Subject: Six-rotor drone for mapping and inspection

Hello,

We survey quarries, roofs and power lines, and supply the same equipment to partner firms. We need a hexacopter that carries our cameras and scanners, about 100 a year. Flight settings and training are written for a 960 mm motor circle, so please keep that.

It must lift 7 kg of payload. Without payload but with batteries it should weigh 7 kg and hover for 50 minutes. Our chargers serve six-cell, 22.2 V packs. It should hold position in a 10 m/s wind, work from -10 to +35 °C, and get home through a shower. Fully loaded, it touches down at 0.5 m/s.

Our payloads hook onto two parallel 12 mm round bars, 155 mm apart, and take 12 V at 1.5 A. Leave 250 mm of height under the aircraft for them. They balance differently: the pilot must be able to correct a full payload that sits 7 mm too far forward or back, without tools.

One person takes it to site in an estate car. Packed, it may measure 1,200 x 500 x 700 mm. The propellers may come off with a key; everything else about packing should be done by hand, with no electrical plugs to remake at the arms.

We aim at a build cost of 5,000 euros, without batteries and payload. Tooling has to be paid back from 100 aircraft a year.

The maker is a general contract manufacturer. It has moulding and casting partners, presses, lathes, sheet and tube shops, plastic and metal printing, machining centres, forging suppliers, routers, finishing lines and electronics assembly. Motor parts, radios, propellers and standard hardware can be bought.

Regards,
Survey operations

# The design

**Lift, time and a fixed circle**

I start with the rotors, because the 960 mm circle puts neighbouring motors only 480 mm apart. In one plane the propellers must stay below that: 18 inch ones (457 mm) leave 23 mm between tips. I estimate the aircraft at 8 kg. With 22 inch propellers, 78 N on six discs of 0.245 m² takes about 363 W ideally, or 660 W at 55 % overall efficiency. Ideal power goes with 1/diameter, so 18 inch propellers need about 807 W.

Two 22.2 V, 16 Ah packs hold 710 Wh. Using 80 % gives 568/660 = 0.86 h, or 52 minutes; the smaller propellers give 42. So I take 22 inch propellers and stagger them: three motors stand on their arms and three hang. The discs overlap by 79 mm in plan, but their planes lie 120 mm apart.

At 15 kg each rotor lifts 24.5 N. Full throttle gives an estimated 46 N, a reserve of 1.9 for wind and control. At 260 rpm/V a motor makes 0.0367 N m/A, so 35 A gives 1.28 N m. The propeller takes 1.27 N m at 4,400 rpm; loaded hover needs about 1.27 x 24.5/46 = 0.68 N m, under the 0.8 N m rating. Direct drive is enough, with no reducer.

I buy each stator and magnet ring as a set and turn the housing. Two 696 bearings carry a 6 mm shaft with a collar at one end and a clip at the other, so the same motor takes thrust standing or hanging. A four-turn wave washer preloads the bearings with 74 N at its nominal height.

**Arms that pack without unplugging**

Removable arms would pack small, but every trip would mean remaking the power and signal plugs. I fold four arms by 58° towards the two fixed ones. With the propellers off, the packed aircraft is about 1,050 mm long, 446 mm wide over the skid caps and 602 mm high.

A through-bolt at the fold would block the wires. Each folding sleeve therefore has two ears, each on its own 6 mm shoulder screw, and the leads pass between them. Wave washers give drag. Opened, the sleeve meets a hollow seat, and an 8 mm square stainless stud enters an 8.1 mm window 52 mm from the pivot. Peak thrust gives 46 x 0.440 = 20.2 N m at the pivot, so the stud carries at most 20.2/0.052 = 390 N. An M4 wing screw with a cone point draws the arm home.

For the arms I compare carbon with aluminium. A 25 mm carbon tube with a 1 mm wall weighs about 117 g/m; 7075 with a 0.6 mm wall weighs 129 g/m. Over 2.35 m of arm, carbon saves some 30 g, so the cost aim favours sawn aluminium. At the sleeve's mouth, 46 x 380 mm over a section modulus of 274 mm³ gives 64 MPa.

Vibration sets the wall. I estimate the first bending mode at 32 to 36 Hz, while the rotors hover at 39 to 53 turns a second. A 1 mm wall is 1.59 times as stiff and would move the mode up to about 40 to 45 Hz, into hover. I stay below and balance each rotor with its propeller.

**The centre and what hangs from it**

Two plates, 30 mm apart, hold clamps, pivots and lock blocks. The upper one is 2 mm 6061. The lower one also carries packs and payload on its corner ears, so it is 3 mm 7075. I estimate 16 MPa in those ears per g of landing shock; 2 mm would raise that 2.25 times. An orange ring outside each plate ties the pivots to the lock blocks' ribs.

The payload bars are 7075 tubes, 12 x 0.8 mm, at 155 mm. They pass through silicone rings in milled hangers. The battery tray hangs on the same bars by four more rings and slides 20 mm each way by hand. The frame's four rings grip the bars with 4 x 45 = 180 N, no more than the tray's four, so a push on the tray could drag the bars along. A clamp collar therefore sits on each bar outside each of the frame's hangers. It is 28 mm across and can't pass the hanger's 17 mm hole.

The packs sit on the tray's centre, so their 2.9 kg balances 7 kg that sits up to 2.9 x 20/7 = 8.3 mm too far forward or back. Set 10 mm further aft, they would reach 12.4 mm one way but only 4.1 mm the other. I estimate that the rest of the aircraft, 5.1 kg, balances 0.4 mm ahead of its centre. That takes 5.1 x 0.4/7 = 0.3 mm and leaves 8.0 mm for a payload too far forward. A screw-driven slide would hold more positively, but adds parts and weight. The bars are 350 mm long, which leaves their ends about 7 mm outside the hanging propellers' discs in plan.

**Touching down**

The legs are 25 x 0.8 mm tubes splayed by 13°, on 16 x 1.5 mm skids. The skids are the springs. Each half bends as a cantilever of about 190 mm, 57 N/mm, so the four ends give 228 N/mm. At 15 kg and 0.5 m/s they sink 4.8 mm and push with 1,080 N, or 540 N a leg. The tees stand 6.5 mm off the ground, so they stay clear in a level landing.

**Processes for a hundred aircraft**

Plates and tray are laser cut, with the pivot holes reamed. Tubes are sawn, and drilled where a pin or bolt crosses them. Mounts, clamps, brackets and hangers are milled, and round parts turned. Even at 600 motor mounts a year I avoid casting tools: one milled mount, turned over, serves standing and hanging motors. The canopy is printed in PA12 and painted, so its recesses need no mould. The rubber skid caps are the moulded exception. Orange front mounts and red front caps mark the nose.

**Current, signals and water**

The packs work in parallel through XT90 plugs to a power board under the lower plate. Six motors at 35 A draw 210 A, or 105 A a pack against its 120 A peak. Into one faulty arm both packs can feed 240 A without switching off, which warms a 14 AWG lead by about 66 K a second. Each arm therefore has a 40 A fuse on the board. It carries the 35 A of full throttle and clears 240 A within half a second, after about 33 K. Each arm has two 14 AWG leads and a signal pair inside its tube. The power leads cross the fold one above the other on the pivot's axis, so folding only bends them. The controllers sit at the arm tips, opposite the motors.

Two 5 V converters feed the autopilot separately, and a third supplies 12 V to video and payload. The two telemetry antennas lean out by 40°, so they end 388 - 168 x cos 40° = 259 mm above the ground; at 9° they would hang down to 222 mm, into the payload's height. They pass the nearest hanging propeller's level about 40 mm clear of its disc. Battery leads make a half circle that rolls as the tray slides. Outside the autopilot's deck no plate window lies above the power board.

**Building and servicing**

Motors, arm tips and folding arms are built aside. The frame goes together on its back: upper plate, lock blocks, clamp halves, fixed tubes, then the lower plate. Folding arms swing in and are pinned from both sides. Power board, legs, tray, bars and collars follow, then deck, autopilot, mast, packs, canopy and propellers. For packing, three thumb nuts free the canopy and four wing screws free the arms. The board's plugs face its edges, where a hand reaches them.

**Check against the brief**

- Motor circle 960 mm: met.
- Payload 7 kg: to be tested. The estimated thrust leaves a reserve of 1.9.
- Mass 7 kg: missed. My estimate is 8.0 kg, of which the packs are 2.9 kg. Removing one would lose the hover time.
- Hover 50 minutes: 52 estimated without payload, or 51 with the electronics' 13 W; to be tested. With 7 kg, about 20 minutes.
- 22.2 V packs: met.
- Wind, temperature and shower: to be tested. The aircraft is not sealed: the power board and the controllers need a coating or covers against water. The drag in the wind and the packs' capacity at -10 °C have to be worked out.
- Touchdown at 0.5 m/s: to be tested. By calculation a level landing takes 4.8 mm of the 6.5 mm stroke. Above about 0.7 m/s the tees strike the ground. At 0.5 m/s one may too if its skid takes the whole landing, which needs 7.2 mm: stiffer skids or higher tees have to be worked out.
- Bars, 12 mm at 155 mm: met. Supply of 12 V at 1.5 A: enough for one payload by calculation, as 1.5 A and the video's 0.4 A stay under the converter's 3 A. The board's converters and the outlet at either end aren't drawn yet. The 3 A converter cannot feed both outlets fully and the video as well.
- Height below, 250 mm: met, with 286 mm below the tray's screw heads and 259 mm below the two telemetry antennas.
- Balance, 7 mm: enough travel by calculation, with at least 8.0 mm either way; the balance of the rest is to be weighed. Sliding the tray takes about 180 N (four rings at 45 N) while the collars hold the bars; whether a pilot manages that by hand is to be tested.
- Packed size: about 1,050 x 446 x 602 mm of the 1,200 x 500 x 700 mm allowed, met. Arms fold by hand and stay plugged in: met.
- Cost: not costed. The parts have to be priced against the 5,000 euros, and the skid caps' mould against 400 caps a year. Stock aluminium, one mount for both motor positions and a printed canopy serve the aim.

Three weak spots stay open. The rotors pass through the arms' bending mode at take-off and in descents; how hard the arms then shake has to be measured, and the balancing tightened if need be. With real bearing tolerances the preload may fall to an estimated 47 N, little above a hanging rotor's push, so each motor needs a shim fitted to its washer's gap. Only the rings' friction holds the tray within its travel, but a slip moves the packs 40 mm at most: 2.9 x 9.81 x 0.040 = 1.1 N m, which the rotors' reserve can balance. The tray still needs a catch set by hand, which would also allow looser rings. Two more weak spots could hurt someone. A forgotten wing screw leaves an arm unlocked and nothing stops the motors, so all four must be checked before the canopy goes on. A dead short in one arm may make both packs switch off before its fuse melts.

**Still to do**

The model that follows has neither the first nor the last of these yet. All six hold up its release.

1. Fit each lock with a switch that only a tightened wing screw closes; the motors must not start until all four are closed. A turn lifts the screw by only 0.7 mm, so the switch's place, its sealing and its wiring have to be worked out.
2. Short one arm's leads on the bench: the fuse must clear before the packs switch off.
3. Ask the buyer whether 8.0 kg will do, as the hover estimate already includes it.
4. Weigh the aircraft without its packs, to confirm where the rest balances.
5. Test the range of the telemetry antennas as they lean.
6. Make the changes and sums that the check and the weak spots call for.

design.py (build123d, millimetres) builds the pieces and their assembly, and ends with product, the parts list, where each made piece names the folder of its shop programs. Its other words: bodies: what moves as one, the first standing still; joins: how the copies of a body hold; joints: a tree, each at 0 in the pose drawn; stops: copies that meet at the end of a range; cables: drawn only; order: each copy with the way it comes from, and how far; show: about six seconds of the product at work; carries: the load of its use; yearly: how many are made in a year; spec: the ratings, loads, sizes and flows of such a product; drives: what moves each axis; tools: tool points with their payload; balances: it walks, flies, swims or balances; tolerances: datums, sizes and fits that matter, by piece. Part 1 of 3:

FILE: design.py
"""Survey hexacopter, 960 mm: three upright and three hanging rotors, four folding arms, payload rails and a battery tray."""

from math import cos, radians, sin, sqrt, tan

from build123d import *


# ---- Layout: the fixed arms lie along x, the nose points to -y
ARMS = range(6)
ARM_ANGLE = 60
FIXED, FOLDING = (0, 3), (1, 2, 4, 5)
UPRIGHT, HANGING, FRONT = (1, 3, 5), (0, 2, 4), (4, 5)
MOTOR_R, ARM_Z = 480, 413
BLADE_ANGLES = (88, 143, 33, 94, 150, 33)
TUBE_D, GLUE_GAP, BOND_GAP = 25, 0.1, 0.04
END_GAP = 1  # a bonded tube stops short of its socket's floor, so its cross pin alone places it
# In flight an arm's first bending mode lies at 32 to 36 Hz, under the rotors' 39 to 53 Hz in hover; they pass through it, so they are balanced
ARM_WALL, LEG_WALL, SKID_WALL, RAIL_WALL = 0.6, 0.8, 1.5, 0.8
FIXED_ROOT_R = 26
M3_CLEAR, M4_CLEAR, M3_CLOSE, M5_CLOSE = 3.4, 4.5, 3.1, 5.1
LEAD_IN, EDGE_BREAK = 0.5, 0.3

# ---- Centre plates; outlines and windows are given for one quarter
PLATE_T, PLATE_GAP, PLATE_CORNER_R, PLATE_HOLE_D = 2, 30, 2.5, 3.2
LOWER_T = 3
UNDER_Z, LOWER_Z = ARM_Z - PLATE_GAP / 2 - LOWER_T, ARM_Z - PLATE_GAP / 2
UPPER_Z, TOP_Z = ARM_Z + PLATE_GAP / 2, ARM_Z + PLATE_GAP / 2 + PLATE_T
LOWER_OUTLINE = [(105, 20), (85, 58), (93, 74), (91, 85), (62, 85), (29, 106), (20, 100)]
UPPER_OUTLINE = [(105, 20), (88, 54), (69, 88), (30, 106), (20, 100)]
# Outside the deck the plates have no window over the power hub, so what runs off the canopy leaves at their edges
SIDE_WINDOW = [(58, 28), (79, 28), (80, 36), (71, 51), (62, 49), (57, 36)]
OPENING_D, OPENING_LIP, BUSH_L, BUSH_BORE, BUSH_GRIP = 52, 1.2, 8, 19, 0.4
RING_OPENING = [(28, 14), (14, 28)]
RING_OUTLINE = [(40.5, 24), (26, 42), (10, 50)]
RING_HOLE, RING_HOLE_D, RING_SLOT, RING_POST_HOLE_D = (28, 26), 4.5, (18, 5), 7.5
STANDOFF_AT, STANDOFF_AF = (18, 52), 5.5

# ---- Clamps of the fixed arms and the mast
CLAMP_X = (34, 70, 97)
CLAMP_W, CLAMP_T, CLAMP_GAP, CLAMP_PITCH = 38, 8, 0.4, 31
DOWEL_X, DOWEL_D, DOWEL_L, DOWEL_SEAT_D = CLAMP_X[1], 3, 4, 2.98  # clocks a fixed tube and keeps it in

# ---- Fold: sleeve, lock and stop
PIVOT_R, FOLD_ANGLE = 40, 58
SLEEVE_D, SLEEVE_L, SLEEVE_BORE, SLEEVE_FLOOR = 28, 60, 12, 12
EAR_W, EAR_R, EAR_BACK, EAR_ROOT, EAR_SPAN, EAR_GAP = 14, 1, 7, 8.5, PLATE_GAP - 0.1, 15
PIVOT_D, PIVOT_PLAY, PIVOT_HOLE_D, PIVOT_THREAD_L, PIVOT_HEAD = 6, 0.03, 6.3, 7, (10, 4)  # a shoulder screw in each ear
UPPER_PIVOT_L, LOWER_PIVOT_L = 5, 6  # their shoulders
PIVOT_WASHER, SHIM_T, WAVE_T = (6.4, 12), 0.3, 0.5  # DIN 137 wave washer on a shim
LOCK_AT = 52
STUD_W, STUD_END, STUD_NOSE, STUD_HOLE_D, STUD_PLAY, STUD_TAP = 8, 26, 0.8, 6, 0.04, 9.5
STUD_CLEAR_D = 6.1  # the tube's hole; the sleeve's is reamed
STUD_ROOM, STUD_FLANK_BAND = 0.1, 0.02  # over the h11 square bar, alike in groove and window, so a stud that fits the one enters the other
STUD_SEAT, STUD_SEAT_W = SLEEVE_D / 2 - 0.7, STUD_W + STUD_ROOM  # the flat groove that clocks the stud
STUD_TAIL = 0.2 - STUD_SEAT
CATCH_D, CATCH_DEPTH, CATCH_MOUTH_D, CATCH_SEAT_D, CATCH_DRAW, DRILL_POINT = 4.6, 4, 6.6, 2.5, 0.15, 118
CATCH_SEAT_Z = STUD_W / 2 - CATCH_DEPTH - (CATCH_D - CATCH_SEAT_D) / 2 / tan(radians(DRILL_POINT / 2))
BLOCK_L, BLOCK_FRONT, BLOCK_BACK, BLOCK_CORNER_R = 26, 3.5, 28, 1
SLOT_SIZE, SLOT_CORNER_R = (20, STUD_W + STUD_ROOM), 2.25
RIB_T, RIB_ROOT_R, RIB_SCREW, RIB_BOSS_D, BLOCK_TAP = 3, 6.5, (-51, 18), 7, 7
WING_Y, WING_L, WING_TIP_D, WING_TURNS, BLOCK_SCREW = 21, 20, 0.4, 9, (8.5, 23)
WING_TIP_Z = CATCH_SEAT_Z - (CATCH_SEAT_D - WING_TIP_D) / 2 + CATCH_DRAW
STOP_D, STOP_AT = 6, 65

# ---- Motor mount: x outward from the motor's axis, z toward the motor
COLLAR_D, COLLAR_BORE, COLLAR_START, COLLAR_END, TUBE_END, WIRE_BORE = 30, 25.05, -82, -42, -45, 21
COLLAR_TANGENT, COLLAR_SHOULDER = (12, 9), (9, 13)
LUG_W, LUG_TOP, PINCH_Z, PINCH_X, SLIT_W = 14, 20.5, 17, (-77, -50), 2
WINDOW_X, WINDOW_SIZE, WINDOW_R, SIGHT_D, SIDE_SIGHT_Z = -63.5, (16, 21), 2.5, 8, -2
KEY_X = -52  # a screw through collar and tube keeps the motor upright
PLATFORM = [(COLLAR_END, 15), (-20, 24), (19, 24), (28, 14)]
PLATFORM_UNDER, PLATFORM_TOP, PLATFORM_T, PLATFORM_R = 1, 11, 3, 4
SCALLOP_R, SCALLOP_DEPTH = 20, 3
SCALLOP_X = PLATFORM[-1][0] - SCALLOP_DEPTH + SCALLOP_R
POCKETS, POCKET_R = {0: (40, 42), -30: (14, 24)}, 3.5  # x and size
ESC_TIE_X, ESC_TIE_Z, ESC_TIE_HOLE = 14, 4.2, 3.2
ESC_X, ESC_SIZE, ESC_FIN_H = 4, (57, 24, 12), 2
BULLET_D, BULLET_L, BULLET_PIN, BULLET_Y = 5, 10, (3.5, 6), 6  # sleeved 3.5 mm bullet contacts, which pass the sleeve's grommet and the mount's bore
PHASE_PLUG_AT, PHASE_PLUG_SIZE, PHASE_PLUG_TAPER = (-12, 18), (30, 12, 11.5), (3, 7)  # MT60
TIE_W, TIE_T, TIE_HEAD, ARM_TIE_X, PHASE_LOOP_X = 2.5, 1, 4, -100, -60

# ---- Motor: z from the face that bears on the mount
MOTOR_D, MOTOR_PCD, PILOT_D, PILOT_H = 55.6, 25, 19, 1  # four M3 on 25 mm, the usual motor face
BASE_H, BASE_FLOOR, BASE_RIM, BOSS_D, PILOT_FIT_D = 6.5, 3, 1.8, 31, PILOT_D - 0.06
WEB_SLOT_R, WEB_SLOT_W, WEB_SLOT_ARC = 21, 6, 40
INLETS, INLET_W, LEAD_ANGLE = 4, 9, 135  # notches in the base's rim; the leads leave by one
OUTLETS, OUTLET_Z, OUTLET_H, OUTLET_CUT_D, OUTLET_CUT_R = 6, 23.5, 2, 20, 33  # slots in the bell's rim, which fling the cooling air out
BEARING_BORE, BEARING_D, BEARING_W, BEARING_INNER_D, SHIELD_BORE, SHIELD_D, SHIELD_SINK = 6, 15, 5, 8.9, 9.1, 12.6, 0.3  # 696
BALL_D, BALL_PLAY = 2.4, 0.06
BEARING_SEAT_D, JOURNAL_D = BEARING_D - 0.01, BEARING_BORE - 0.01  # N7 and g5: the outer rings are pressed, and the shaft slides in
PRELOAD_BORE, PRELOAD_D, PRELOAD_H = 6.2, 8.8, 1.2
STATOR_Z, STATOR_H, STATOR_D, STATOR_BORE, YOKE_D, SLOTS = 9.5, 10, 49, 19, 30, 24
HUB_D, HUB_TOP, HUB_SHOULDER_D, HUB_BORE = STATOR_BORE - BOND_GAP, 22, 21, 13
TOOTH_W, SHOE_T, SLOT_MOUTH, COIL_W, COIL_L, COIL_RISE = 2.4, 1, 1.6, 3.7, 7.5, 2.5
BAND_Z, BAND_TOP, BAND_BORE, POLES, MAGNET_W, AIR_GAP = 7.2, 22, 53.2, 28, 4.6, 0.35
SPIGOT_D, SPIGOT_H, BELL_BORE, BELL_FLOOR = BAND_BORE - BOND_GAP, 2.2, 50, 24.5
BELL_HUB_D, BELL_RECESS = 20, 26.5
BELL_EDGE, BELL_TOP, BELL_TOP_D = 27.5, 31, 32
SHAFT_D, SHAFT_START, SHAFT_COLLAR_D, SHAFT_PRESS_D, SHAFT_SLIP_D = 6, -3, 8.5, 6.03, 5.97
SHAFT_END, SHAFT_EDGE = 37.5, 0.3
CLIP_GROOVE_D, CLIP_GROOVE_W, CLIP_D, CLIP_T = 5, 0.75, 11, 0.7  # DIN 6799 size 5
CLIP_Z, SHAFT_COLLAR_Z = -PILOT_H - CLIP_T, HUB_TOP + PRELOAD_H
ADAPTER_NECK_D, ADAPTER_D, ADAPTER_STEP, ADAPTER_TOP = 21, 25, 39, 46
ADAPTER_SEAT, ADAPTER_CBORE, ADAPTER_TAP = 40, 6, 7.5
ADAPTER_BORE_END, REAM_STOCK, ADAPTER_PILOT_D, ADAPTER_END = 38, 0.2, 3.95, 53.5
PROP_PITCH, PROP_BORE = 12, 4  # 4 mm pilot and two M3 at 12 mm, the usual propeller face
PROP_HUB_D, PROP_HUB_H, CAP_D, CAP_T = 26, 6, 21, 2
# radius, leading edge, trailing edge, blade angle, thickness, rise
BLADE = [(3, 12, -12, 0, 5.5, 0), (16, 12, -12, 0, 5.5, 0), (30, 12, -13, 7, 5.2, 0), (46, 14, -20, 17, 5, 0), (66, 16, -29, 20, 4.8, 0),
         (95, 17, -33, 18, 4.5, 0), (130, 17, -31, 14, 4, 0), (170, 16, -26, 11, 3.5, 0), (210, 14, -21, 10, 3, 0.3),
         (245, 12, -16, 9, 2.4, 0.8), (264, 10, -13, 8, 2, 1.3), (274, 6, -11, 8, 1.6, 1.8), (279.5, -2, -10, 8, 1, 2.2)]
# control points of the aerofoil's back and face: place along the chord, height in thicknesses
AEROFOIL = ([(0, 0), (0, 0.6), (0.45, 0.85), (1, 0)], [(1, 0), (0.5, -0.65), (0, -0.55), (0, 0)])

# ---- Landing gear: z up the leg from the skid's axis
LEG_SPLAY, LEG_L, KNEE_X = 13, 374, 96
SKID_D, SKID_L, SKID_CAP_D, SKID_CAP_L, SKID_CAP_END, SKID_CAP_BORE = 16, 436, 32, 36, 5, 15.6
SKID_CAP_GROOVES, SKID_CAP_GROOVE_R, SKID_CAP_NOSE_R = (8, 15, 22), 1.5, 8
SKID_Z = SKID_CAP_D / 2
SKID_X, KNEE_Z = KNEE_X + LEG_L * sin(radians(LEG_SPLAY)), SKID_Z + LEG_L * cos(radians(LEG_SPLAY))
TEE_D, TEE_RIM_D, TEE_RIM_H, TEE_TOP, TEE_NECK_D, TEE_NECK_H = 30, 32, 6, 42, 28.5, 3
TEE_STRAP_R, TEE_FLARE_Z, TEE_FLARE_ANGLE, TEE_FLARE_R = 9.5, 4, 30, 5  # the strap stands 6.5 mm off the ground, so the skids spring first
TEE_FLOOR, TEE_FLATS, TEE_FLAT_TOP, TEE_BOLT_Z, TEE_SCREW_Z = 12, 21, 9.5, 21, TEE_TOP - TEE_RIM_H / 2 - 0.5
TEE_NOTCH_X, TEE_NOTCH_W = 10, 8
FORK_TOP, FORK_ROOT, FORK_W, FORK_SPAN, FORK_R, KNEE_PITCH = 7, -20, 16, 20, 2, 11
SOCKET_FLOOR, SOCKET_END, SOCKET_BOLT_Z, SOCKET_CHAMFER = -24, -52, -39, 1.5
BARREL_D, BARREL_L, BARREL_HEAD, BARREL_TAP, BARREL_HOLE_D = 4, 27, (8, 2), 10, 4.2  # a barrel bolt pins the leg, so only a button head faces the rail, 6 mm off
FLANGE_X, FLANGE_W, FLANGE_T, FLANGE_R, FLANGE_WAIST = (64, 105), 41, 6, 3, (84, 13, 7)
TONGUE_X, TONGUE_T, TONGUE_PLAY, TONGUE_H, TONGUE_R = (85, 105), 10, 0.1, 31, 2
KNEE_SCREW_Y, KNEE_SCREW_L = (FORK_SPAN + TONGUE_T) / 4, 6  # its tip bears on the lower knee bolt's plain shank

# ---- Rails, hangers, tray and batteries
RAIL_D, RAIL_SPAN = 12, 155  # 12 mm payload rails at 155 mm
RAIL_L = 350
END_PLUG_HEAD, END_PLUG_L = 1.2, 10  # flush plugs keep water out of the rails
RAIL_COLLAR_D, RAIL_COLLAR_W, RAIL_COLLAR_SLIT, RAIL_COLLAR_SCREW = 28, 11, 1.5, (4, 10)  # the screw's diameter, and its distance from the rail's axis
RAIL_DROP = 56
RAIL_Z = UNDER_Z - RAIL_DROP
FRAME_HANGER_Y, TRAY_HANGER_Y = 78, 48
HANGER_W, HANGER_EYE_D, HANGER_BORE, HANGER_T, HANGER_FOOT_T, HANGER_FOOT_H, HANGER_PITCH, HANGER_TAP = 28, 24, 17, 4, 8, 13, 14, 8
HANGER_SLOT_X, HANGER_SLOT_W, HANGER_SLOT_START, HANGER_WEB, HANGER_OVAL_AT, HANGER_OVAL = 5.5, 7, 22, 2, 16, (15, 7)
HANGER_RECESS, HANGER_RECESS_DEPTH = (22, 7), 1
GROMMET_D, GROMMET_W, GROMMET_BORE = 19.5, 10, 11.6  # each ring grips its rail with some 45 N; no metal joins the rails to the frame or to the tray
TRIM = FRAME_HANGER_Y - TRAY_HANGER_Y - GROMMET_W
TRAY_DROP, TRAY_T, DRIVER_HOLE_D = 48, 2, 6
TRAY_Z = RAIL_Z - TRAY_DROP
TRAY_OUTLINE = [(80, 30), (92, 40), (92, 56), (56, 56), (36, 86)]
TRAY_SLOTS, TRAY_SLOT, STRAP_SLOT = [(11, 0), (37, 0), (28, 62)], (18, 4.5), (26, 4.5)
PAYLOAD_NUT_AT, CLINCH_HOLE_D, CLINCH_BODY, CLINCH_SHANK = (76, 37), 5.4, (7.9, 2), 0.9  # four M4 beside the tray's hangers, on 152 x 74
PACK_SIZE, PACK_Y, PACK_R, PACK_SEAM_Y, PACK_SEAM = (52, 170, 74), 0, 4, 76, (1, 0.5)
BALANCE_PLUG_SIZE, BALANCE_PLUG_AT, BALANCE_D = (17.5, 5.7, 7.8), (-12, 14), 2.5  # JST XH, 7 poles
PACK_OUTLET, PACK_OUTLET_L = (22, 10), 4
STRAP_Y, STRAP_W, STRAP_T = 28, 20, 1.2

# ---- Electrics
HUB_SIZE, HUB_T, HUB_CORNER_R, HUB_DROP, HUB_HOLE_D, KEY_HOLE_D = (76, 192), 1.6, 4, 20, 3.2, 5
HUB_Z, HUB_POSTS_AT = UNDER_Z - HUB_DROP, [(0, 35), (16, 92)]
# Every socket lies at an edge of the hub and faces outward, where a hand reaches it between the lower plate and the packs
XT60_SIZE, XT60_SOCKET_L, XT60_PLUG_L, XT60_PIN = (15.5, 8.1), 9.5, 15.5, (3.6, 3.5, 5)  # XT60: pins 7.2 mm apart
XT60_Y, XT60_PITCH, XT60_PAD_BACK, XT60_PAD_HOLE = -35, 33, 7.65, 2.7  # XT60PW, three along each long edge
ARM_FUSE_SIZE, ARM_FUSE_BACK = (3, 10, 3), 12  # one behind each arm's socket
POWER_SOCKET_AT, PAYLOAD_SOCKET_AT, LINK_SOCKET_AT, VIDEO_SOCKET_AT, GH_SOCKET_MOUTH = (28, 92), (-28, 92), (34, -83), (-34, -83), 2.5
XT90_SIZE, XT90_Y, XT90_PIN = (22, 21, 11), 100, (5.45, 4.5, 8)  # XT90: pins 10.9 mm apart
XT90_PAD_Y, XT90_PAD_HOLE, LEG_PLAY, LEG_REACH = XT90_Y - 24.6, 3.8, 0.2, 3  # XT90PW, whose legs are soldered through the hub
DECK_SIZE, DECK_R, DECK_RISE, DECK_SLOT_X, DECK_SLOT = (72, 114), 6, 10, 27, (40, 8)
DECK_Z = TOP_Z + DECK_RISE + PLATE_T
CARRIER_SIZE, CUBE_SIZE = (44, 94, 19), (38, 38, 14)
PLUG_PITCH, PLUG_L, PLUG_H = 1.25, 5.7, 4.2  # JST GH
PLUG_OUT, CONTACT_GRIP, PORT_RISE, THROTTLE_R, THROTTLE_Y = 2, 0.04, 13.5, 17, 4.5
MODEM_PORT_X, SPARE_POWER_PORT_X, RECEIVER_PORT_Y, PUCK_PORT_Y, LINK_PORT_Y = 8, -10, -34, 28, -4
RECEIVER_AT, RECEIVER_SIZE = (-66, -44), (24, 40, 12)
VIDEO_AT, VIDEO_SIZE, VIDEO_JACK, VIDEO_LAMP, VIDEO_LAMP_D = (-77, -44), (56, 32, 24), (-33, 8), (6, -8), 3
VIDEO_HEAT_PLATE = (44, 22, 1)
MODEM_AT, MODEM_SIZE, MODEM_JACKS, MODEM_LEAN = (72, 45), (57, 36, 13), (33, 57), 40
SMA_D, SMA_L, SMA_PITCH, SMA_CORE_D = 6.35, 5, 0.706, 1.3  # SMA, 1/4-36
ANTENNA_D, ANTENNA_TIP_D, VIDEO_ANTENNA, MODEM_ANTENNA = 10, 6, (19, 97), (12, 168)

MAIN_D, ARM_WIRE_D, PHASE_D, DATA_D, SIGNAL_D, COAX_D = 5, 3.2, 2.2, 3, 1.6, 1.1
# An arm's two leads cross the fold one above the other on the pivot's axis, so folding only bends them
LEAD_R, LEAD_Z, LEAD_RISE, FOLD_REACH, THROTTLE_AT = (13, 20), (2.5, -1), 6, 8, (3, 1)
MAIN_SLACK = TRIM / 2  # straight lead behind a pack's plug; the loop rolls half as far as the tray slides
LEAD_TURN, LEAD_BACK, LEAD_LANE, LEAD_OVER_HUB = 10.1, 23, 3.6, 11  # from its plug an arm's pair turns back over the hub

# ---- Mast
MAST_X, MAST_D, MAST_L, MAST_SOCKET = -116, 4, 132, 12
FOOT_SIZE, FOOT_R, FOOT_SINK_D = (16, 40, 3), 4, 6.8
MAST_BASE_D, MAST_BASE_TIP_D, MAST_BASE_WAIST, MAST_BASE_H, MAST_BASE_TAP = 16, 9, 13, 27, 7
SEAT_D, SEAT_T, SEAT_CONE_D, SEAT_NECK_D, SEAT_CONE_H, SEAT_H = 34, 3, 20, 8, 11, 20
MAST_Z = UPPER_Z + FOOT_SIZE[2] + MAST_BASE_H - MAST_SOCKET
PUCK_Z = MAST_Z + MAST_L - MAST_SOCKET + SEAT_H
PUCK_PROFILE = [(0, 0), (30, 0), (33, 3), (33, 8), (30, 12), (19, 15), (17, 16), (0, 16)]
PUCK_SEAM_Z, PUCK_SEAM, PUCK_LIGHT, PUCK_LIGHT_ANGLE = 4, 0.6, (10, 2, 6), 160
MAST_TIES = (505, 552)

# ---- Canopy: flat facets through named corners of its right half, heights above the upper plate
CANOPY_WALL = 1.6
NOSE_FOOT, CHEEK_FOOT, FLANK_FOOT, BEAM_FOOT, HIP_FOOT, TAIL_FOOT, FORK_FOOT = (19, -130, 9), (52, -111, 10), (92, -58, 12), (98, 5, 14), (91, 50, 16), (40, 103, 18), (0, 82, 17)
NOSE, CHEEK, FLANK, SHOULDER, HIP, TAIL = (19, -127, 26), (41, -102, 39), (78, -47, 37), (62, -17, 53), (68, 47, 48), (35, 85, 58)
BROW, TEMPLE, CROWN = (18, -62, 61), (38, -38, 59), (24, 5, 64)
FRONT_POST, REAR_POST = (56, -87, 24), (0, 62, 36)
WELL_BACK, WELL_CORNERS, WELL_TOP = (82, -58), [(63, -66), (50, -83), (48, -110)], [(60, -50, 45), (41, -74, 45)]
NOTCH_RAMP_Y, NOTCH_FOOT = 48, (14, 62)
GILL_Y, GILL_Z, GILL, GILL_LEAN = (-1, 8, 17), 37, (19, 3.2), 54
THUMB_D, THUMB_H, THUMB_NECK_D, THUMB_KNURL_H, THUMB_GROOVE_Z, THUMB_GROOVE_W = 8, 10, 7, 7, 6, 1

ON_BASE, UNDER_TOP = (Align.CENTER, Align.CENTER, Align.MIN), (Align.CENTER, Align.CENTER, Align.MAX)
FLIP, ALONG_X, ALONG_Y = Rot(180, 0, 0), Rot(0, 90, 0), Rot(-90, 0, 0)


def fourfold(*points):
    """Each point with its mirror images about x and y."""
    return list(dict.fromkeys((sx * x, sy * y) for x, y in points for sx in (1, -1) for sy in (1, -1)))


def quartered(corners):
    """A whole outline from the corners of its first quarter."""
    half = corners + [(-x, y) for x, y in reversed(corners)]
    return half + [(-x, -y) for x, y in half]


def rounded(corners, radius):
    """A polygon with rounded corners."""
    with BuildSketch() as sketch:
        with BuildLine():
            Polyline(*corners, close=True)
        make_face()
        fillet(sketch.vertices(), radius)
    return sketch.sketch


def turned(profile):
    """A solid of revolution about z from (radius, z) corners."""
    with BuildPart() as body:
        with BuildSketch(Plane.XZ):
            with BuildLine():
                Polyline(*profile, close=True)
            make_face()
        revolve(axis=Axis.Z)
    return body.part


def tube(d, wall, length):
    with BuildPart() as stock:
        with BuildSketch():
            Circle(d / 2)
            Circle(d / 2 - wall, mode=Mode.SUBTRACT)
        extrude(amount=length)
    return stock.part


def washer(bore, d, t):
    return turned([(bore / 2, 0), (d / 2, 0), (d / 2, t), (bore / 2, t)])


# ---- Places
def side(k):
    """The side of a folding arm on which its lock stands."""
    return 1 if k % 3 == 1 else -1


def on_arm(k, r=0):
    return Rot(0, 0, ARM_ANGLE * k) * Pos(r, 0, ARM_Z)


def on_mount(k):
    return on_arm(k, MOTOR_R) * Rot(0 if k in UPRIGHT else 180, 0, 0)


def on_motor(k):
    return on_mount(k) * Pos(0, 0, PLATFORM_TOP)


def on_rotor(k):
    turn = BLADE_ANGLES[k] - ARM_ANGLE * k
    return on_motor(k) * Rot(0, 0, turn if k in UPRIGHT else -turn)


def on_sleeve(k):
    return on_arm(k, PIVOT_R) * Rot(0, 90, 0)


def on_lock(k):
    return on_arm(k, PIVOT_R + LOCK_AT) * Rot(0 if side(k) > 0 else 180, 0, 0)


def on_stud(k):
    """z runs across the arm toward its lock block, and y is up."""
    return on_arm(k, PIVOT_R + LOCK_AT) * Rot(0, 0, 180 if side(k) > 0 else 0) * Rot(90, 0, 0)


def on_leg(k):
    return Rot(0, 0, ARM_ANGLE * k) * Pos(SKID_X, 0, SKID_Z) * Rot(0, -LEG_SPLAY, 0)


def point(place, x=0, y=0, z=0):
    return tuple((place * Pos(x, y, z)).position)


def way(place, x=0, y=0, z=0):
    return tuple(Vector(point(place, x, y, z)) - place.position)


PIVOTS = [point(on_arm(k, PIVOT_R))[:2] for k in FOLDING]
WINGS = [point(on_lock(k), 0, WING_Y)[:2] for k in FOLDING]
BLOCK_SCREWS = [point(on_lock(k), s * BLOCK_SCREW[0], BLOCK_SCREW[1])[:2] for k in FOLDING for s in (1, -1)]
RIB_SCREWS = [point(on_lock(k), *RIB_SCREW)[:2] for k in FOLDING]
STOPS = [point(on_arm(k, PIVOT_R) * Rot(0, 0, -side(k) * FOLD_ANGLE), STOP_AT, -side(k) * (TUBE_D + STOP_D) / 2)[:2] for k in FOLDING]
CLAMPS = [(s * x, 0) for s in (1, -1) for x in CLAMP_X] + [(MAST_X, 0)]
CLAMP_SCREWS = [(x, s * CLAMP_PITCH / 2) for x, _ in CLAMPS[:-1] for s in (1, -1)]
RING_SCREWS = [(x, y) for x, y in CLAMP_SCREWS if abs(x) == CLAMP_X[0]]
LEG_SCREWS = [p for p in CLAMP_SCREWS if p not in RING_SCREWS]
STANDOFFS, HUB_POSTS, PAYLOAD_NUTS = fourfold(STANDOFF_AT), fourfold(*HUB_POSTS_AT), fourfold(PAYLOAD_NUT_AT)
FRAME_HANGERS, TRAY_HANGERS = fourfold((RAIL_SPAN / 2, FRAME_HANGER_Y)), fourfold((RAIL_SPAN / 2, TRAY_HANGER_Y))
FRAME_HANGER_SCREWS, TRAY_HANGER_SCREWS = ([(x + s * HANGER_PITCH / 2, y) for x, y in row for s in (1, -1)] for row in (FRAME_HANGERS, TRAY_HANGERS))
POSTS = [FRONT_POST, (-FRONT_POST[0], *FRONT_POST[1:]), REAR_POST]
MOTOR_SCREWS = fourfold((MOTOR_PCD / 2 * cos(radians(45)),) * 2)
KNEE_BOLTS = [(KNEE_X + s * sin(radians(LEG_SPLAY)), KNEE_Z - UNDER_Z - s * cos(radians(LEG_SPLAY))) for s in (0, KNEE_PITCH)]
FOLDING_TUBE_START = SLEEVE_FLOOR + END_GAP
FIXED_TUBE_L, FOLDING_TUBE_L = MOTOR_R + TUBE_END - FIXED_ROOT_R, MOTOR_R + TUBE_END - PIVOT_R - FOLDING_TUBE_START
FIXED_TUBE_HOLES, FOLDING_TUBE_HOLE = (DOWEL_X - FIXED_ROOT_R, FIXED_TUBE_L + KEY_X - TUBE_END), FOLDING_TUBE_L + KEY_X - TUBE_END
LEG_TUBE_L = LEG_L + SOCKET_FLOOR - END_GAP - TEE_FLOOR
LEG_TUBE_HOLES = {TEE_BOLT_Z - TEE_FLOOR: M3_CLOSE, LEG_L + SOCKET_BOLT_Z - TEE_FLOOR: BARREL_HOLE_D}
# the arms' sockets on the hub, in the arms' order, each with x pointing out of its mating face
XT60_FACES = [Rot(0, 0, end) * Pos(HUB_SIZE[0] / 2, XT60_Y + row * XT60_PITCH) for end, row in ((0, 0), (0, 1), (180, -1), (180, 0), (180, 1), (0, -1))]
XT60_PADS = [point(face, -XT60_PAD_BACK, s * XT60_PIN[0])[:2] for face in XT60_FACES for s in (1, -1)]
# a controller's inner end, with x pointing out of it: minus, throttle and plus
ESC_END = Pos(-ESC_SIZE[0] / 2, 0, -ESC_SIZE[2] / 2) * Rot(0, 0, 180)
MINUS_PORT, THROTTLE_PORT, PLUS_PORT = ESC_END * Pos(0, BULLET_Y), ESC_END * Pos(PLUG_OUT, 0), ESC_END * Pos(0, -BULLET_Y)
THROTTLE_DROPS = [point(on_arm(k), THROTTLE_R, -side(k) * THROTTLE_Y)[:2] for k in ARMS]
CARRIER_SIDE, CARRIER_END = CARRIER_SIZE[0] / 2 + PLUG_OUT, CARRIER_SIZE[1] / 2 + PLUG_OUT
# the autopilot's ports, each with x pointing out of it: six throttles, modem, receiver and payload link with four poles; two supplies and puck with six
PORTS = [Pos(x, y, PORT_RISE) * Rot(0, 0, turn) for x, y, turn in [(CARRIER_SIDE, y, 0) if x > 0 else (-CARRIER_SIDE, y, 180) for x, y in THROTTLE_DROPS]
         + [(MODEM_PORT_X, CARRIER_END, 90), (-CARRIER_SIDE, RECEIVER_PORT_Y, 180), (CARRIER_SIDE, LINK_PORT_Y, 0),
            (0, -CARRIER_END, -90), (SPARE_POWER_PORT_X, CARRIER_END, 90), (-CARRIER_SIDE, PUCK_PORT_Y, 180)]]
NARROW_PORTS, WIDE_PORTS = PORTS[:-3], PORTS[-3:]


# ---- Centre
def centre_plate(outline, t, small_holes, large_holes=()):
    with BuildPart() as plate:
        with BuildSketch():
            add(rounded(quartered(outline), PLATE_CORNER_R))
            Circle(OPENING_D / 2, mode=Mode.SUBTRACT)
            for sx, sy in fourfold((1, 1)):
                add(rounded([(sx * x, sy * y) for x, y in SIDE_WINDOW], PLATE_CORNER_R), mode=Mode.SUBTRACT)
            with Locations(*CLAMP_SCREWS, *BLOCK_SCREWS, *RIB_SCREWS, *STOPS, *small_holes):
                Circle(PLATE_HOLE_D / 2, mode=Mode.SUBTRACT)
            with Locations(*PIVOTS):
                Circle(PIVOT_D / 2, mode=Mode.SUBTRACT)
            for spot in large_holes:
                with Locations(spot):
                    Circle(M4_CLEAR / 2, mode=Mode.SUBTRACT)
        extrude(amount=t)
    return plate.part


def make_lower_plate():
    return centre_plate(LOWER_OUTLINE, LOWER_T, FRAME_HANGER_SCREWS + HUB_POSTS)


def make_upper_plate():
    return centre_plate(UPPER_OUTLINE, PLATE_T, STANDOFFS + [post[:2] for post in POSTS], WINGS)


def grommet(d, t):
    """For a hole of diameter d in a wall that lies from z = 0 to t."""
    r, lip = d / 2, OPENING_LIP
    return turned([(r - lip, -lip), (r, -lip), (r + lip, -lip / 2), (r + lip, 0), (r, 0), (r, t), (r + lip, t), (r + lip, t + lip / 2), (r, t + lip), (r - lip, t + lip)])


def make_tube_grommet():
    r, neck, bore = TUBE_D / 2, (TUBE_D + BUSH_GRIP) / 2 - ARM_WALL, BUSH_BORE / 2
    return turned([(bore + LEAD_IN, -OPENING_LIP), (r, -OPENING_LIP), (r, 0), (neck, 0), (neck, BUSH_L - 1), (neck - 1, BUSH_L), (bore, BUSH_L), (bore, 0)])


def make_stiffening_ring():
    """One outside each plate; it ties the pivots to the lock blocks' ribs."""
    with BuildPart() as ring:
        with BuildSketch():
            add(rounded(quartered(RING_OUTLINE), PLATE_CORNER_R))
            add(rounded(quartered(RING_OPENING), PLATE_CORNER_R), mode=Mode.SUBTRACT)
            with Locations(*RING_SCREWS, *RIB_SCREWS):
                Circle(M3_CLEAR / 2, mode=Mode.SUBTRACT)
            with Locations(*PIVOTS):
                Circle(PIVOT_HOLE_D / 2, mode=Mode.SUBTRACT)
            with Locations(*fourfold(HUB_POSTS_AT[0])):
                Circle(RING_POST_HOLE_D / 2, mode=Mode.SUBTRACT)
            with Locations(*fourfold(RING_HOLE)):
                Circle(RING_HOLE_D / 2, mode=Mode.SUBTRACT)
            with Locations(*fourfold((CLAMP_X[0], 0))):
                SlotOverall(*RING_SLOT, rotation=90, mode=Mode.SUBTRACT)
        extrude(amount=PLATE_T)
    return ring.part


def make_tube_clamp():
    """The upper of two like halves; the tube's axis is x."""
    with BuildPart() as clamp:
        with BuildSketch(Plane.YZ):
            with Locations((0, PLATE_GAP / 2)):
                Rectangle(CLAMP_W, (PLATE_GAP - CLAMP_GAP) / 2, align=(Align.CENTER, Align.MAX))
            Circle(TUBE_D / 2, mode=Mode.SUBTRACT)
        extrude(amount=CLAMP_T / 2, both=True)
        with Locations(*fourfold((0, CLAMP_PITCH / 2))):
            Cylinder(M3_CLOSE / 2, PLATE_GAP, mode=Mode.SUBTRACT)
        Cylinder(DOWEL_SEAT_D / 2, PLATE_GAP, mode=Mode.SUBTRACT)
    return clamp.part


def make_fixed_tube():
    """x stands upright."""
    with BuildPart() as arm:
        add(tube(TUBE_D, ARM_WALL, FIXED_TUBE_L))
        with Locations(*[Plane.YZ * Pos(0, z) for z in FIXED_TUBE_HOLES]):
            Cylinder(M3_CLOSE / 2, 2 * TUBE_D, mode=Mode.SUBTRACT)
    return arm.part


def make_folding_tube():
    """x stands upright."""
    with BuildPart() as arm:
        add(tube(TUBE_D, ARM_WALL, FOLDING_TUBE_L))
        with Locations(Plane.XZ * Pos(0, LOCK_AT - FOLDING_TUBE_START)):
            Cylinder(STUD_CLEAR_D / 2, 2 * TUBE_D, mode=Mode.SUBTRACT)
        with Locations(Plane.YZ * Pos(0, FOLDING_TUBE_HOLE)):
            Cylinder(M3_CLOSE / 2, 2 * TUBE_D, mode=Mode.SUBTRACT)
    return arm.part


def make_pivot_sleeve():
    """z runs out along the arm from the pivot, which lies along x. The leads pass between the ears."""
    r, bore = SLEEVE_D / 2, (TUBE_D + GLUE_GAP) / 2
    with BuildPart() as sleeve:
        add(turned([(SLEEVE_BORE / 2, EAR_ROOT), (r, EAR_ROOT), (r, SLEEVE_L - LEAD_IN), (r - LEAD_IN, SLEEVE_L), (bore + LEAD_IN, SLEEVE_L), (bore, SLEEVE_L - LEAD_IN),
                    (bore, SLEEVE_FLOOR), (SLEEVE_BORE / 2, SLEEVE_FLOOR)]))
        with BuildSketch(Plane.XY.offset(-EAR_BACK)):
            RectangleRounded(EAR_SPAN, EAR_W, EAR_R)
            Rectangle(EAR_GAP, EAR_W, mode=Mode.SUBTRACT)
        extrude(amount=EAR_BACK + EAR_ROOT)
        with Locations((0, 0, EAR_BACK)):
            add(washer(SLEEVE_D, 2 * SLEEVE_D, EAR_ROOT - EAR_BACK), mode=Mode.SUBTRACT)
        Cylinder(4 / 2, PLATE_GAP, rotation=(0, 90, 0), mode=Mode.SUBTRACT)
        with Locations(*[(0, s * r, LOCK_AT) for s in (1, -1)]):
            Box(SLEEVE_D, 2 * (r - STUD_SEAT), STUD_SEAT_W, mode=Mode.SUBTRACT)
        with Locations(Plane.XZ * Pos(0, LOCK_AT)):
            Cylinder(STUD_HOLE_D / 2, SLEEVE_D, mode=Mode.SUBTRACT)
    return sleeve.part


def make_lock_stud():
    """z = 0 lies on the arm's axis. The smooth shank pins sleeve and tube; the wing screw stands in the square head's hole,
    and its cone bears on the far side of the seat, which draws the arm home."""
    shank, nose, top = (STUD_HOLE_D - STUD_PLAY) / 2, STUD_W / 2 - STUD_NOSE, STUD_W / 2
    catch, mouth, seat = CATCH_D / 2, CATCH_MOUTH_D / 2, CATCH_SEAT_D / 2
    with BuildPart() as stud:
        add(turned([(0, STUD_TAIL), (shank - SHAFT_EDGE, STUD_TAIL), (shank, STUD_TAIL + SHAFT_EDGE), (shank, STUD_SEAT), (STUD_W, STUD_SEAT), (STUD_W, STUD_END + nose - STUD_W), (nose, STUD_END), (0, STUD_END)]))
        Box(STUD_W, STUD_W, 2 * STUD_END, mode=Mode.INTERSECT)
        with Locations(Pos(0, 0, STUD_TAIL) * FLIP):
            Hole(4 / 2, STUD_TAP)
            Hole(3.3 / 2, STUD_TAP + 2)
        with Locations(Pos(0, 0, WING_Y - CATCH_DRAW) * Rot(-90, 0, 0)):
            add(turned([(0, top), (mouth, top), (catch, top + catch - mouth), (catch, top - CATCH_DEPTH), (seat, CATCH_SEAT_Z), (seat, -top), (0, -top)]), mode=Mode.SUBTRACT)
    return stud.part


def make_lock_block():
    """The arm's axis is x; turned over, the block serves the other hand. The seat stops the sleeve, the closed window takes the stud,
    and the rib is the web between the plates from the lock to the pivot."""
    rib_x, rib_y = RIB_SCREW
    with BuildPart() as block:
        with BuildSketch() as plan:
            with Locations((0, (BLOCK_FRONT + BLOCK_BACK) / 2)):
                RectangleRounded(BLOCK_L, BLOCK_BACK - BLOCK_FRONT, BLOCK_CORNER_R)
            with Locations((rib_x, rib_y - RIB_BOSS_D / 2)):
                Rectangle(-rib_x, RIB_T, align=(Align.MIN, Align.MIN))
            with Locations(RIB_SCREW):
                Circle(RIB_BOSS_D / 2)
            fillet([v for v in plan.vertices() if rib_x + 1 < v.X < 0 and abs(v.Y - rib_y) < RIB_BOSS_D], RIB_ROOT_R)
        extrude(amount=PLATE_GAP / 2, both=True)
        Cylinder(SLEEVE_D / 2, -2 * rib_x, rotation=(0, 90, 0), mode=Mode.SUBTRACT)
        with BuildSketch(Plane.XZ):
            RectangleRounded(*SLOT_SIZE, SLOT_CORNER_R)
        extrude(amount=-BLOCK_BACK, mode=Mode.SUBTRACT)
        for face in (Pos(0, 0, PLATE_GAP / 2), Pos(0, 0, -PLATE_GAP / 2) * Rot(180, 0, 0)):
            with Locations(*[Pos(x, y) * face for x, y in (BLOCK_SCREW, (-BLOCK_SCREW[0], BLOCK_SCREW[1]), RIB_SCREW)]):
                Hole(3 / 2, BLOCK_TAP)
                Hole(2.5 / 2, BLOCK_TAP + 1.5)
        with Locations((0, WING_Y)):
            Cylinder(4 / 2, PLATE_GAP, mode=Mode.SUBTRACT)
    return block.part


# ---- Arm tip
def make_motor_mount():
    (ty, tz), (sy, sz), lug = COLLAR_TANGENT, COLLAR_SHOULDER, LUG_W / 2
    with BuildPart() as mount:
        with BuildSketch(Plane.YZ.offset(COLLAR_START)):
            with BuildLine():
                Polyline((ty, tz), (sy, sz), (lug, sz), (lug, LUG_TOP), (-lug, LUG_TOP), (-lug, sz), (-sy, sz), (-ty, tz))
                ThreePointArc((-ty, tz), (0, -COLLAR_D / 2), (ty, tz))
            make_face()
        extrude(amount=COLLAR_END - COLLAR_START)
        with BuildSketch(Plane.XY.offset(PLATFORM_UNDER)) as outline:
            Polygon(*[(x, -y) for x, y in PLATFORM], *reversed(PLATFORM), align=None)
            fillet([v for v in outline.vertices() if v.X > COLLAR_END + 1], PLATFORM_R)
            with Locations((SCALLOP_X, 0)):
                Circle(SCALLOP_R, mode=Mode.SUBTRACT)
        extrude(amount=PLATFORM_TOP - PLATFORM_UNDER)
        with BuildSketch(Plane.XY.offset(PLATFORM_UNDER)):
            for x, size in POCKETS.items():
                with Locations((x, 0)):
                    RectangleRounded(*size, POCKET_R)
        extrude(amount=PLATFORM_TOP - PLATFORM_T - PLATFORM_UNDER, mode=Mode.SUBTRACT)
        # tube seat with its lead-in and stop, and the way out for the wires
        r = COLLAR_BORE / 2
        add(Rot(0, 90, 0) * turned([(0, COLLAR_START), (r + LEAD_IN, COLLAR_START), (r, COLLAR_START + LEAD_IN), (r, TUBE_END), (WIRE_BORE / 2, TUBE_END),
                                    (WIRE_BORE / 2, COLLAR_END + 1), (0, COLLAR_END + 1)]), mode=Mode.SUBTRACT)
        with BuildSketch():
            with Locations((WINDOW_X, 0)):
                RectangleRounded(*WINDOW_SIZE, WINDOW_R)
            with Locations((COLLAR_START, 0)):
                SlotOverall(2 * (TUBE_END - COLLAR_START), SLIT_W)
        extrude(amount=LUG_TOP, mode=Mode.SUBTRACT)
        with Locations((WINDOW_X, 0)):
            Cylinder(SIGHT_D / 2, COLLAR_D, align=UNDER_TOP, mode=Mode.SUBTRACT)
        with Locations(Plane.XZ * Pos(WINDOW_X, SIDE_SIGHT_Z)):
            Cylinder(SIGHT_D / 2, 2 * COLLAR_D, mode=Mode.SUBTRACT)
        with Locations((KEY_X, 0)):
            Cylinder(3 / 2, COLLAR_D, align=UNDER_TOP, mode=Mode.SUBTRACT)
        with Locations(*[Plane.XZ * Pos(x, PINCH_Z) for x in PINCH_X]):
            Cylinder(M3_CLEAR / 2, LUG_W, align=ON_BASE, mode=Mode.SUBTRACT)
            Cylinder(3 / 2, LUG_W, align=UNDER_TOP, mode=Mode.SUBTRACT)
        with Locations(*[Plane.XZ * Pos(s * ESC_TIE_X, ESC_TIE_Z) for s in (1, -1)]):
            Cylinder(ESC_TIE_HOLE / 2, MOTOR_D, mode=Mode.SUBTRACT)
        with BuildSketch():
            Circle(PILOT_D / 2)
            with Locations(*MOTOR_SCREWS):
                Circle(M3_CLEAR / 2)
        extrude(amount=PLATFORM_TOP, mode=Mode.SUBTRACT)
    return mount.part


def make_motor_base():
    r, pilot, seat, hub = MOTOR_D / 2, PILOT_FIT_D / 2, BEARING_SEAT_D / 2, HUB_D / 2
    with BuildPart() as base:
        add(turned([(seat + LEAD_IN, -PILOT_H), (pilot - LEAD_IN, -PILOT_H), (pilot, LEAD_IN - PILOT_H), (pilot, 0), (r - 1, 0), (r, 1), (r, BASE_H - EDGE_BREAK), (r - EDGE_BREAK, BASE_H),
                    (HUB_SHOULDER_D / 2, BASE_H), (HUB_SHOULDER_D / 2, STATOR_Z), (hub, STATOR_Z), (hub, HUB_TOP - LEAD_IN), (hub - LEAD_IN, HUB_TOP),
                    (seat + LEAD_IN, HUB_TOP), (seat, HUB_TOP - LEAD_IN), (seat, HUB_TOP - BEARING_W), (HUB_BORE / 2, HUB_TOP - BEARING_W),
                    (HUB_BORE / 2, BEARING_W - PILOT_H), (seat, BEARING_W - PILOT_H), (seat, LEAD_IN - PILOT_H)]))
        with BuildSketch(Plane.XY.offset(BASE_FLOOR)):
            Circle(r - BASE_RIM)
            with PolarLocations(r, INLETS, LEAD_ANGLE):
                Rectangle(4 * BASE_RIM, INLET_W)
            Circle(BOSS_D / 2, mode=Mode.SUBTRACT)
        extrude(amount=BASE_H, mode=Mode.SUBTRACT)
        with BuildSketch():
            for middle in range(0, 360, 90):
                SlotArc(Edge.make_circle(WEB_SLOT_R, start_angle=middle - WEB_SLOT_ARC / 2, end_angle=middle + WEB_SLOT_ARC / 2), WEB_SLOT_W)
            with Locations(*MOTOR_SCREWS):
                Circle(3 / 2)
        extrude(amount=BASE_H, mode=Mode.SUBTRACT)
    return base.part


def make_motor_bell():
    r, spigot, low = MOTOR_D / 2, SPIGOT_D / 2, BAND_TOP - SPIGOT_H
    with BuildPart() as bell:
        add(turned([(SHAFT_D / 2, BELL_FLOOR), (BELL_HUB_D / 2, BELL_FLOOR), (BELL_HUB_D / 2, BELL_RECESS), (BELL_BORE / 2, BELL_RECESS), (BELL_BORE / 2, low),
                    (spigot - LEAD_IN, low), (spigot, low + LEAD_IN), (spigot, BAND_TOP), (r, BAND_TOP), (r, BELL_EDGE - 1), (r - 1, BELL_EDGE), (BELL_TOP_D / 2, BELL_TOP), (SHAFT_D / 2, BELL_TOP)]))
        with Locations(*fourfold((0, PROP_PITCH / 2))):
            Cylinder(3 / 2, BELL_TOP, align=ON_BASE, mode=Mode.SUBTRACT)
        with Locations((0, 0, OUTLET_Z)), PolarLocations(OUTLET_CUT_R, OUTLETS):
            Cylinder(OUTLET_CUT_D / 2, OUTLET_H, align=ON_BASE, mode=Mode.SUBTRACT)
    return bell.part

def make_motor_shaft():
    r, groove, press, slip = JOURNAL_D / 2, CLIP_GROOVE_D / 2, SHAFT_PRESS_D / 2, SHAFT_SLIP_D / 2
    high, edge = CLIP_Z + CLIP_GROOVE_W, SHAFT_EDGE
    return turned([(0, SHAFT_START), (r - edge, SHAFT_START), (r, SHAFT_START + edge), (r, CLIP_Z), (groove, CLIP_Z), (groove, high), (r, high), (r, SHAFT_COLLAR_Z),
                   (SHAFT_COLLAR_D / 2, SHAFT_COLLAR_Z), (SHAFT_COLLAR_D / 2, BELL_FLOOR), (press, BELL_FLOOR), (press, BELL_TOP - 1), (slip, BELL_TOP), (slip, SHAFT_END - edge),
                   (slip - edge, SHAFT_END), (0, SHAFT_END)])


def make_propeller_adapter():
    neck, r, bore, drilled, pilot = ADAPTER_NECK_D / 2, ADAPTER_D / 2, SHAFT_D / 2, (SHAFT_D - REAM_STOCK) / 2, ADAPTER_PILOT_D / 2
    with BuildPart() as adapter:
        add(turned([(bore, BELL_TOP), (neck - LEAD_IN, BELL_TOP), (neck, BELL_TOP + LEAD_IN), (neck, ADAPTER_STEP), (r, ADAPTER_STEP + r - neck),
                    (r, ADAPTER_TOP - LEAD_IN), (r - LEAD_IN, ADAPTER_TOP), (pilot, ADAPTER_TOP), (pilot, ADAPTER_END - LEAD_IN), (pilot - LEAD_IN, ADAPTER_END), (0, ADAPTER_END),
                    (0, ADAPTER_BORE_END + 0.5), (drilled, ADAPTER_BORE_END + 0.5), (drilled, ADAPTER_BORE_END), (bore, ADAPTER_BORE_END)]))
        with Locations(*[(x, y, ADAPTER_TOP) for x, y in fourfold((0, PROP_PITCH / 2))]):
            CounterBoreHole(M3_CLEAR / 2, ADAPTER_CBORE / 2, ADAPTER_TOP - ADAPTER_SEAT)
        with Locations(*[(x, y, ADAPTER_TOP) for x, y in fourfold((PROP_PITCH / 2, 0))]):
            Hole(3 / 2, ADAPTER_TAP)
            Hole(2.5 / 2, ADAPTER_TAP + 1.5)
    return adapter.part


def make_propeller_cap():
    with BuildPart() as cap:
        with BuildSketch():
            Circle(CAP_D / 2)
            Circle(M4_CLEAR / 2, mode=Mode.SUBTRACT)
            with Locations(*fourfold((PROP_PITCH / 2, 0))):
                Circle(M3_CLEAR / 2, mode=Mode.SUBTRACT)
        extrude(amount=CAP_T)
    return cap.part


def make_lower_propeller():
    """Turns anticlockwise seen from above, and blows down."""
    sections = []
    for r, lead, trail, angle, thick, rise in BLADE:
        sides = [[(lead + (trail - lead) * s, h * thick) for s, h in curve] for curve in AEROFOIL]
        sections.append(Face(Wire([Bezier(*[(r, y, rise + y * tan(radians(angle)) + h) for y, h in curve]).edge() for curve in sides])))
    with BuildPart() as blade:
        loft(sections)
    with BuildPart() as propeller:
        Cylinder(PROP_HUB_D / 2, PROP_HUB_H)
        with PolarLocations(0, 2):
            add(blade.part)
        Cylinder(PROP_BORE / 2, PROP_HUB_H, mode=Mode.SUBTRACT)
        with Locations(*fourfold((PROP_PITCH / 2, 0))):
            Cylinder(M3_CLOSE / 2, PROP_HUB_H, mode=Mode.SUBTRACT)
    return propeller.part


def make_upper_propeller():
    return mirror(make_lower_propeller(), Plane.XZ)


def make_stator():
    r = STATOR_D / 2
    with BuildPart() as stator:
        with BuildSketch(Plane.XY.offset(STATOR_Z)):
            Circle(r)
            Circle(r - SHOE_T, mode=Mode.SUBTRACT)
            with PolarLocations(r, SLOTS, 180 / SLOTS):
                Rectangle(4 * SHOE_T, SLOT_MOUTH, mode=Mode.SUBTRACT)
            with PolarLocations(0, SLOTS):
                Rectangle(r - SHOE_T / 2, TOOTH_W, align=(Align.MIN, Align.CENTER))
            Circle(YOKE_D / 2)
            Circle(STATOR_BORE / 2, mode=Mode.SUBTRACT)
        extrude(amount=STATOR_H)
        with Locations((0, 0, STATOR_Z + STATOR_H / 2)), PolarLocations((r - SHOE_T + YOKE_D / 2) / 2, SLOTS):
            Box(COIL_L, COIL_W, STATOR_H + 2 * COIL_RISE)
    return stator.part


def make_magnet_ring():
    inner = STATOR_D / 2 + AIR_GAP
    with BuildPart() as ring:
        add(turned([(BAND_BORE / 2, BAND_Z), (MOTOR_D / 2, BAND_Z), (MOTOR_D / 2, BAND_TOP), (BAND_BORE / 2, BAND_TOP)]))
        with BuildSketch(Plane.XY.offset(STATOR_Z)):
            with PolarLocations(inner, POLES):
                Rectangle(BAND_BORE / 2 - inner + 0.5, MAGNET_W, align=(Align.MIN, Align.CENTER))
        extrude(amount=STATOR_H)
    return ring.part


def make_bullet(plug):
    """A contact in its sleeve, on the end of a lead; the mating face is x = 0. The plus lead, which is live, has the socket."""
    d, reach = BULLET_PIN
    with BuildPart() as contact:
        with BuildSketch(Plane.YZ):
            Circle(BULLET_D / 2)
        extrude(amount=BULLET_L)
        with BuildSketch(Plane.YZ):
            Circle((d if plug else d - CONTACT_GRIP) / 2)
        extrude(amount=-reach if plug else reach, mode=Mode.ADD if plug else Mode.SUBTRACT)
    return contact.part


def make_speed_controller():
    """A pin for plus and a socket for minus key its supply."""
    (length, width, height), (d, reach), throttle = ESC_SIZE, BULLET_PIN, make_signal_plug(4, CONTACT_GRIP)
    with BuildPart() as esc:
        with BuildSketch():
            RectangleRounded(length, width, 3)
        extrude(amount=-height)
        with Locations((0, 0, -height)), GridLocations(0, width / 6, 1, 4):
            Box(length - 14, width / 12, ESC_FIN_H, align=ON_BASE, mode=Mode.SUBTRACT)
        with Locations(PLUS_PORT * ALONG_X):
            Cylinder(d / 2, reach, align=ON_BASE)
        with Locations(MINUS_PORT * ALONG_X):
            Cylinder((d - CONTACT_GRIP) / 2, reach, align=UNDER_TOP, mode=Mode.SUBTRACT)
        with Locations(THROTTLE_PORT):
            add(throttle, mode=Mode.SUBTRACT)
    return esc.part


def make_phase_plug():
    """Three poles in a triangle, whose shape keys the halves."""
    (length, width, height), (dy, dz) = PHASE_PLUG_SIZE, PHASE_PLUG_TAPER
    right = [(width / 2, 0), (width / 2, dz - height), (width / 2 - dy, -height)]
    with BuildPart() as pair:
        with BuildSketch(Plane.YZ):
            Polygon(*[(-y, z) for y, z in right], *reversed(right), align=None)
        extrude(amount=length / 2, both=True)
    return pair.part


def case(size, edge, align=UNDER_TOP):
    """The housing of a bought unit, with broken edges along its length."""
    with BuildPart() as unit:
        Box(*size, align=align)
        chamfer(unit.edges().filter_by(Axis.X if size[0] > size[1] else Axis.Y), edge)
    return unit.part


def band(corners, width, thickness):
    """A strap drawn tight round the corners of what it holds; it lies in the yz plane."""
    with BuildPart() as strap:
        with BuildSketch(Plane.YZ):
            with BuildLine():
                Polyline(*corners, close=True)
            inside = make_face()
            offset(amount=thickness)
            add(inside, mode=Mode.SUBTRACT)
        extrude(amount=width / 2, both=True)
    return strap.part


def make_controller_tie():
    half, top, low = PLATFORM[1][1], ESC_TIE_Z - TIE_T / 2, PLATFORM_UNDER - ESC_SIZE[2]
    plug, (dy, dz) = PLATFORM_UNDER - PHASE_PLUG_SIZE[2], PHASE_PLUG_TAPER
    corners = [(half, top), (-half, top), (-half, PLATFORM_UNDER), (-ESC_SIZE[1] / 2, low), (ESC_SIZE[1] / 2, low), (half - dy, plug), (half, plug + dz)]
    with BuildPart() as tie:
        add(band(corners, TIE_W, TIE_T))
        with Locations((0, -half - TIE_HEAD / 2, ESC_TIE_Z - 1)):
            Box(TIE_HEAD, TIE_HEAD - 0.5, TIE_HEAD)
    return tie.part


def make_round_tie(d, lead=0):
    """Round a tube, and round a lead that lies on its -x side."""
    with BuildPart() as tie:
        with BuildSketch():
            for size, mode in ((d + 2 * TIE_T, Mode.ADD), (d, Mode.SUBTRACT)):
                with Locations((-lead / 2, 0)):
                    SlotOverall(size + lead, size, mode=mode) if lead else Circle(size / 2, mode=mode)
        extrude(amount=TIE_W / 2, both=True)
        with Locations((d / 2 + TIE_HEAD / 2, 0)):
            Box(TIE_HEAD - 0.5, TIE_HEAD, TIE_HEAD)
    return tie.part


# ---- Landing gear
def make_leg_bracket():
    """Hangs under the lower plate, on the screws of the two outer clamps."""
    waist_x, waist_y, waist_r = FLANGE_WAIST
    with BuildPart() as bracket:
        with BuildSketch():
            with Locations((sum(FLANGE_X) / 2, 0)):
                RectangleRounded(FLANGE_X[1] - FLANGE_X[0], FLANGE_W, FLANGE_R)
            with Locations((waist_x, waist_y + FLANGE_W / 2), (waist_x, -waist_y - FLANGE_W / 2)):
                SlotOverall(FLANGE_W, 2 * waist_r, rotation=90, mode=Mode.SUBTRACT)
            with Locations(*[(x, y) for x, y in LEG_SCREWS if x > 0]):
                Circle(3 / 2, mode=Mode.SUBTRACT)
        extrude(amount=-FLANGE_T)
        with BuildSketch():
            with Locations((sum(TONGUE_X) / 2, 0)):
                RectangleRounded(TONGUE_X[1] - TONGUE_X[0], TONGUE_T - TONGUE_PLAY, TONGUE_R)
        extrude(amount=-TONGUE_H)
        with Locations(*[Plane.XZ * Pos(x, z) for x, z in KNEE_BOLTS]):
            Cylinder(M5_CLOSE / 2, TONGUE_T, mode=Mode.SUBTRACT)
    return bracket.part


def make_leg_sleeve():
    """z runs up the leg; the upper knee bolt lies at z = 0."""
    r, bore = SLEEVE_D / 2, (TUBE_D + GLUE_GAP) / 2
    with BuildPart() as sleeve:
        add(turned([(0, FORK_ROOT), (r - SOCKET_CHAMFER, FORK_ROOT), (r, FORK_ROOT - SOCKET_CHAMFER), (r, SOCKET_END + LEAD_IN), (r - LEAD_IN, SOCKET_END), (bore + LEAD_IN, SOCKET_END),
                    (bore, SOCKET_END + LEAD_IN), (bore, SOCKET_FLOOR), (0, SOCKET_FLOOR)]))
        with BuildSketch(Plane.XY.offset(FORK_ROOT)):
            RectangleRounded(FORK_W, FORK_SPAN, FORK_R)
            Rectangle(FORK_W, TONGUE_T, mode=Mode.SUBTRACT)
        extrude(amount=FORK_TOP - FORK_ROOT)
        with Locations(Plane.XZ, Plane.XZ * Pos(0, -KNEE_PITCH)):
            Cylinder(M5_CLOSE / 2, SLEEVE_D, mode=Mode.SUBTRACT)
        with Locations(Plane.YZ * Pos(KNEE_SCREW_Y, -KNEE_PITCH)):
            Cylinder(3 / 2, FORK_W, align=ON_BASE, mode=Mode.SUBTRACT)
        with Locations(Plane.YZ * Pos(0, SOCKET_BOLT_Z)):
            Cylinder(BARREL_HOLE_D / 2, 2 * SLEEVE_D, mode=Mode.SUBTRACT)
    return sleeve.part


def make_leg():
    with BuildPart() as leg:
        add(tube(TUBE_D, LEG_WALL, LEG_TUBE_L))
        for z, d in LEG_TUBE_HOLES.items():
            with Locations(Plane.YZ * Pos(0, z)):
                Cylinder(d / 2, 2 * TUBE_D, mode=Mode.SUBTRACT)
    return leg.part
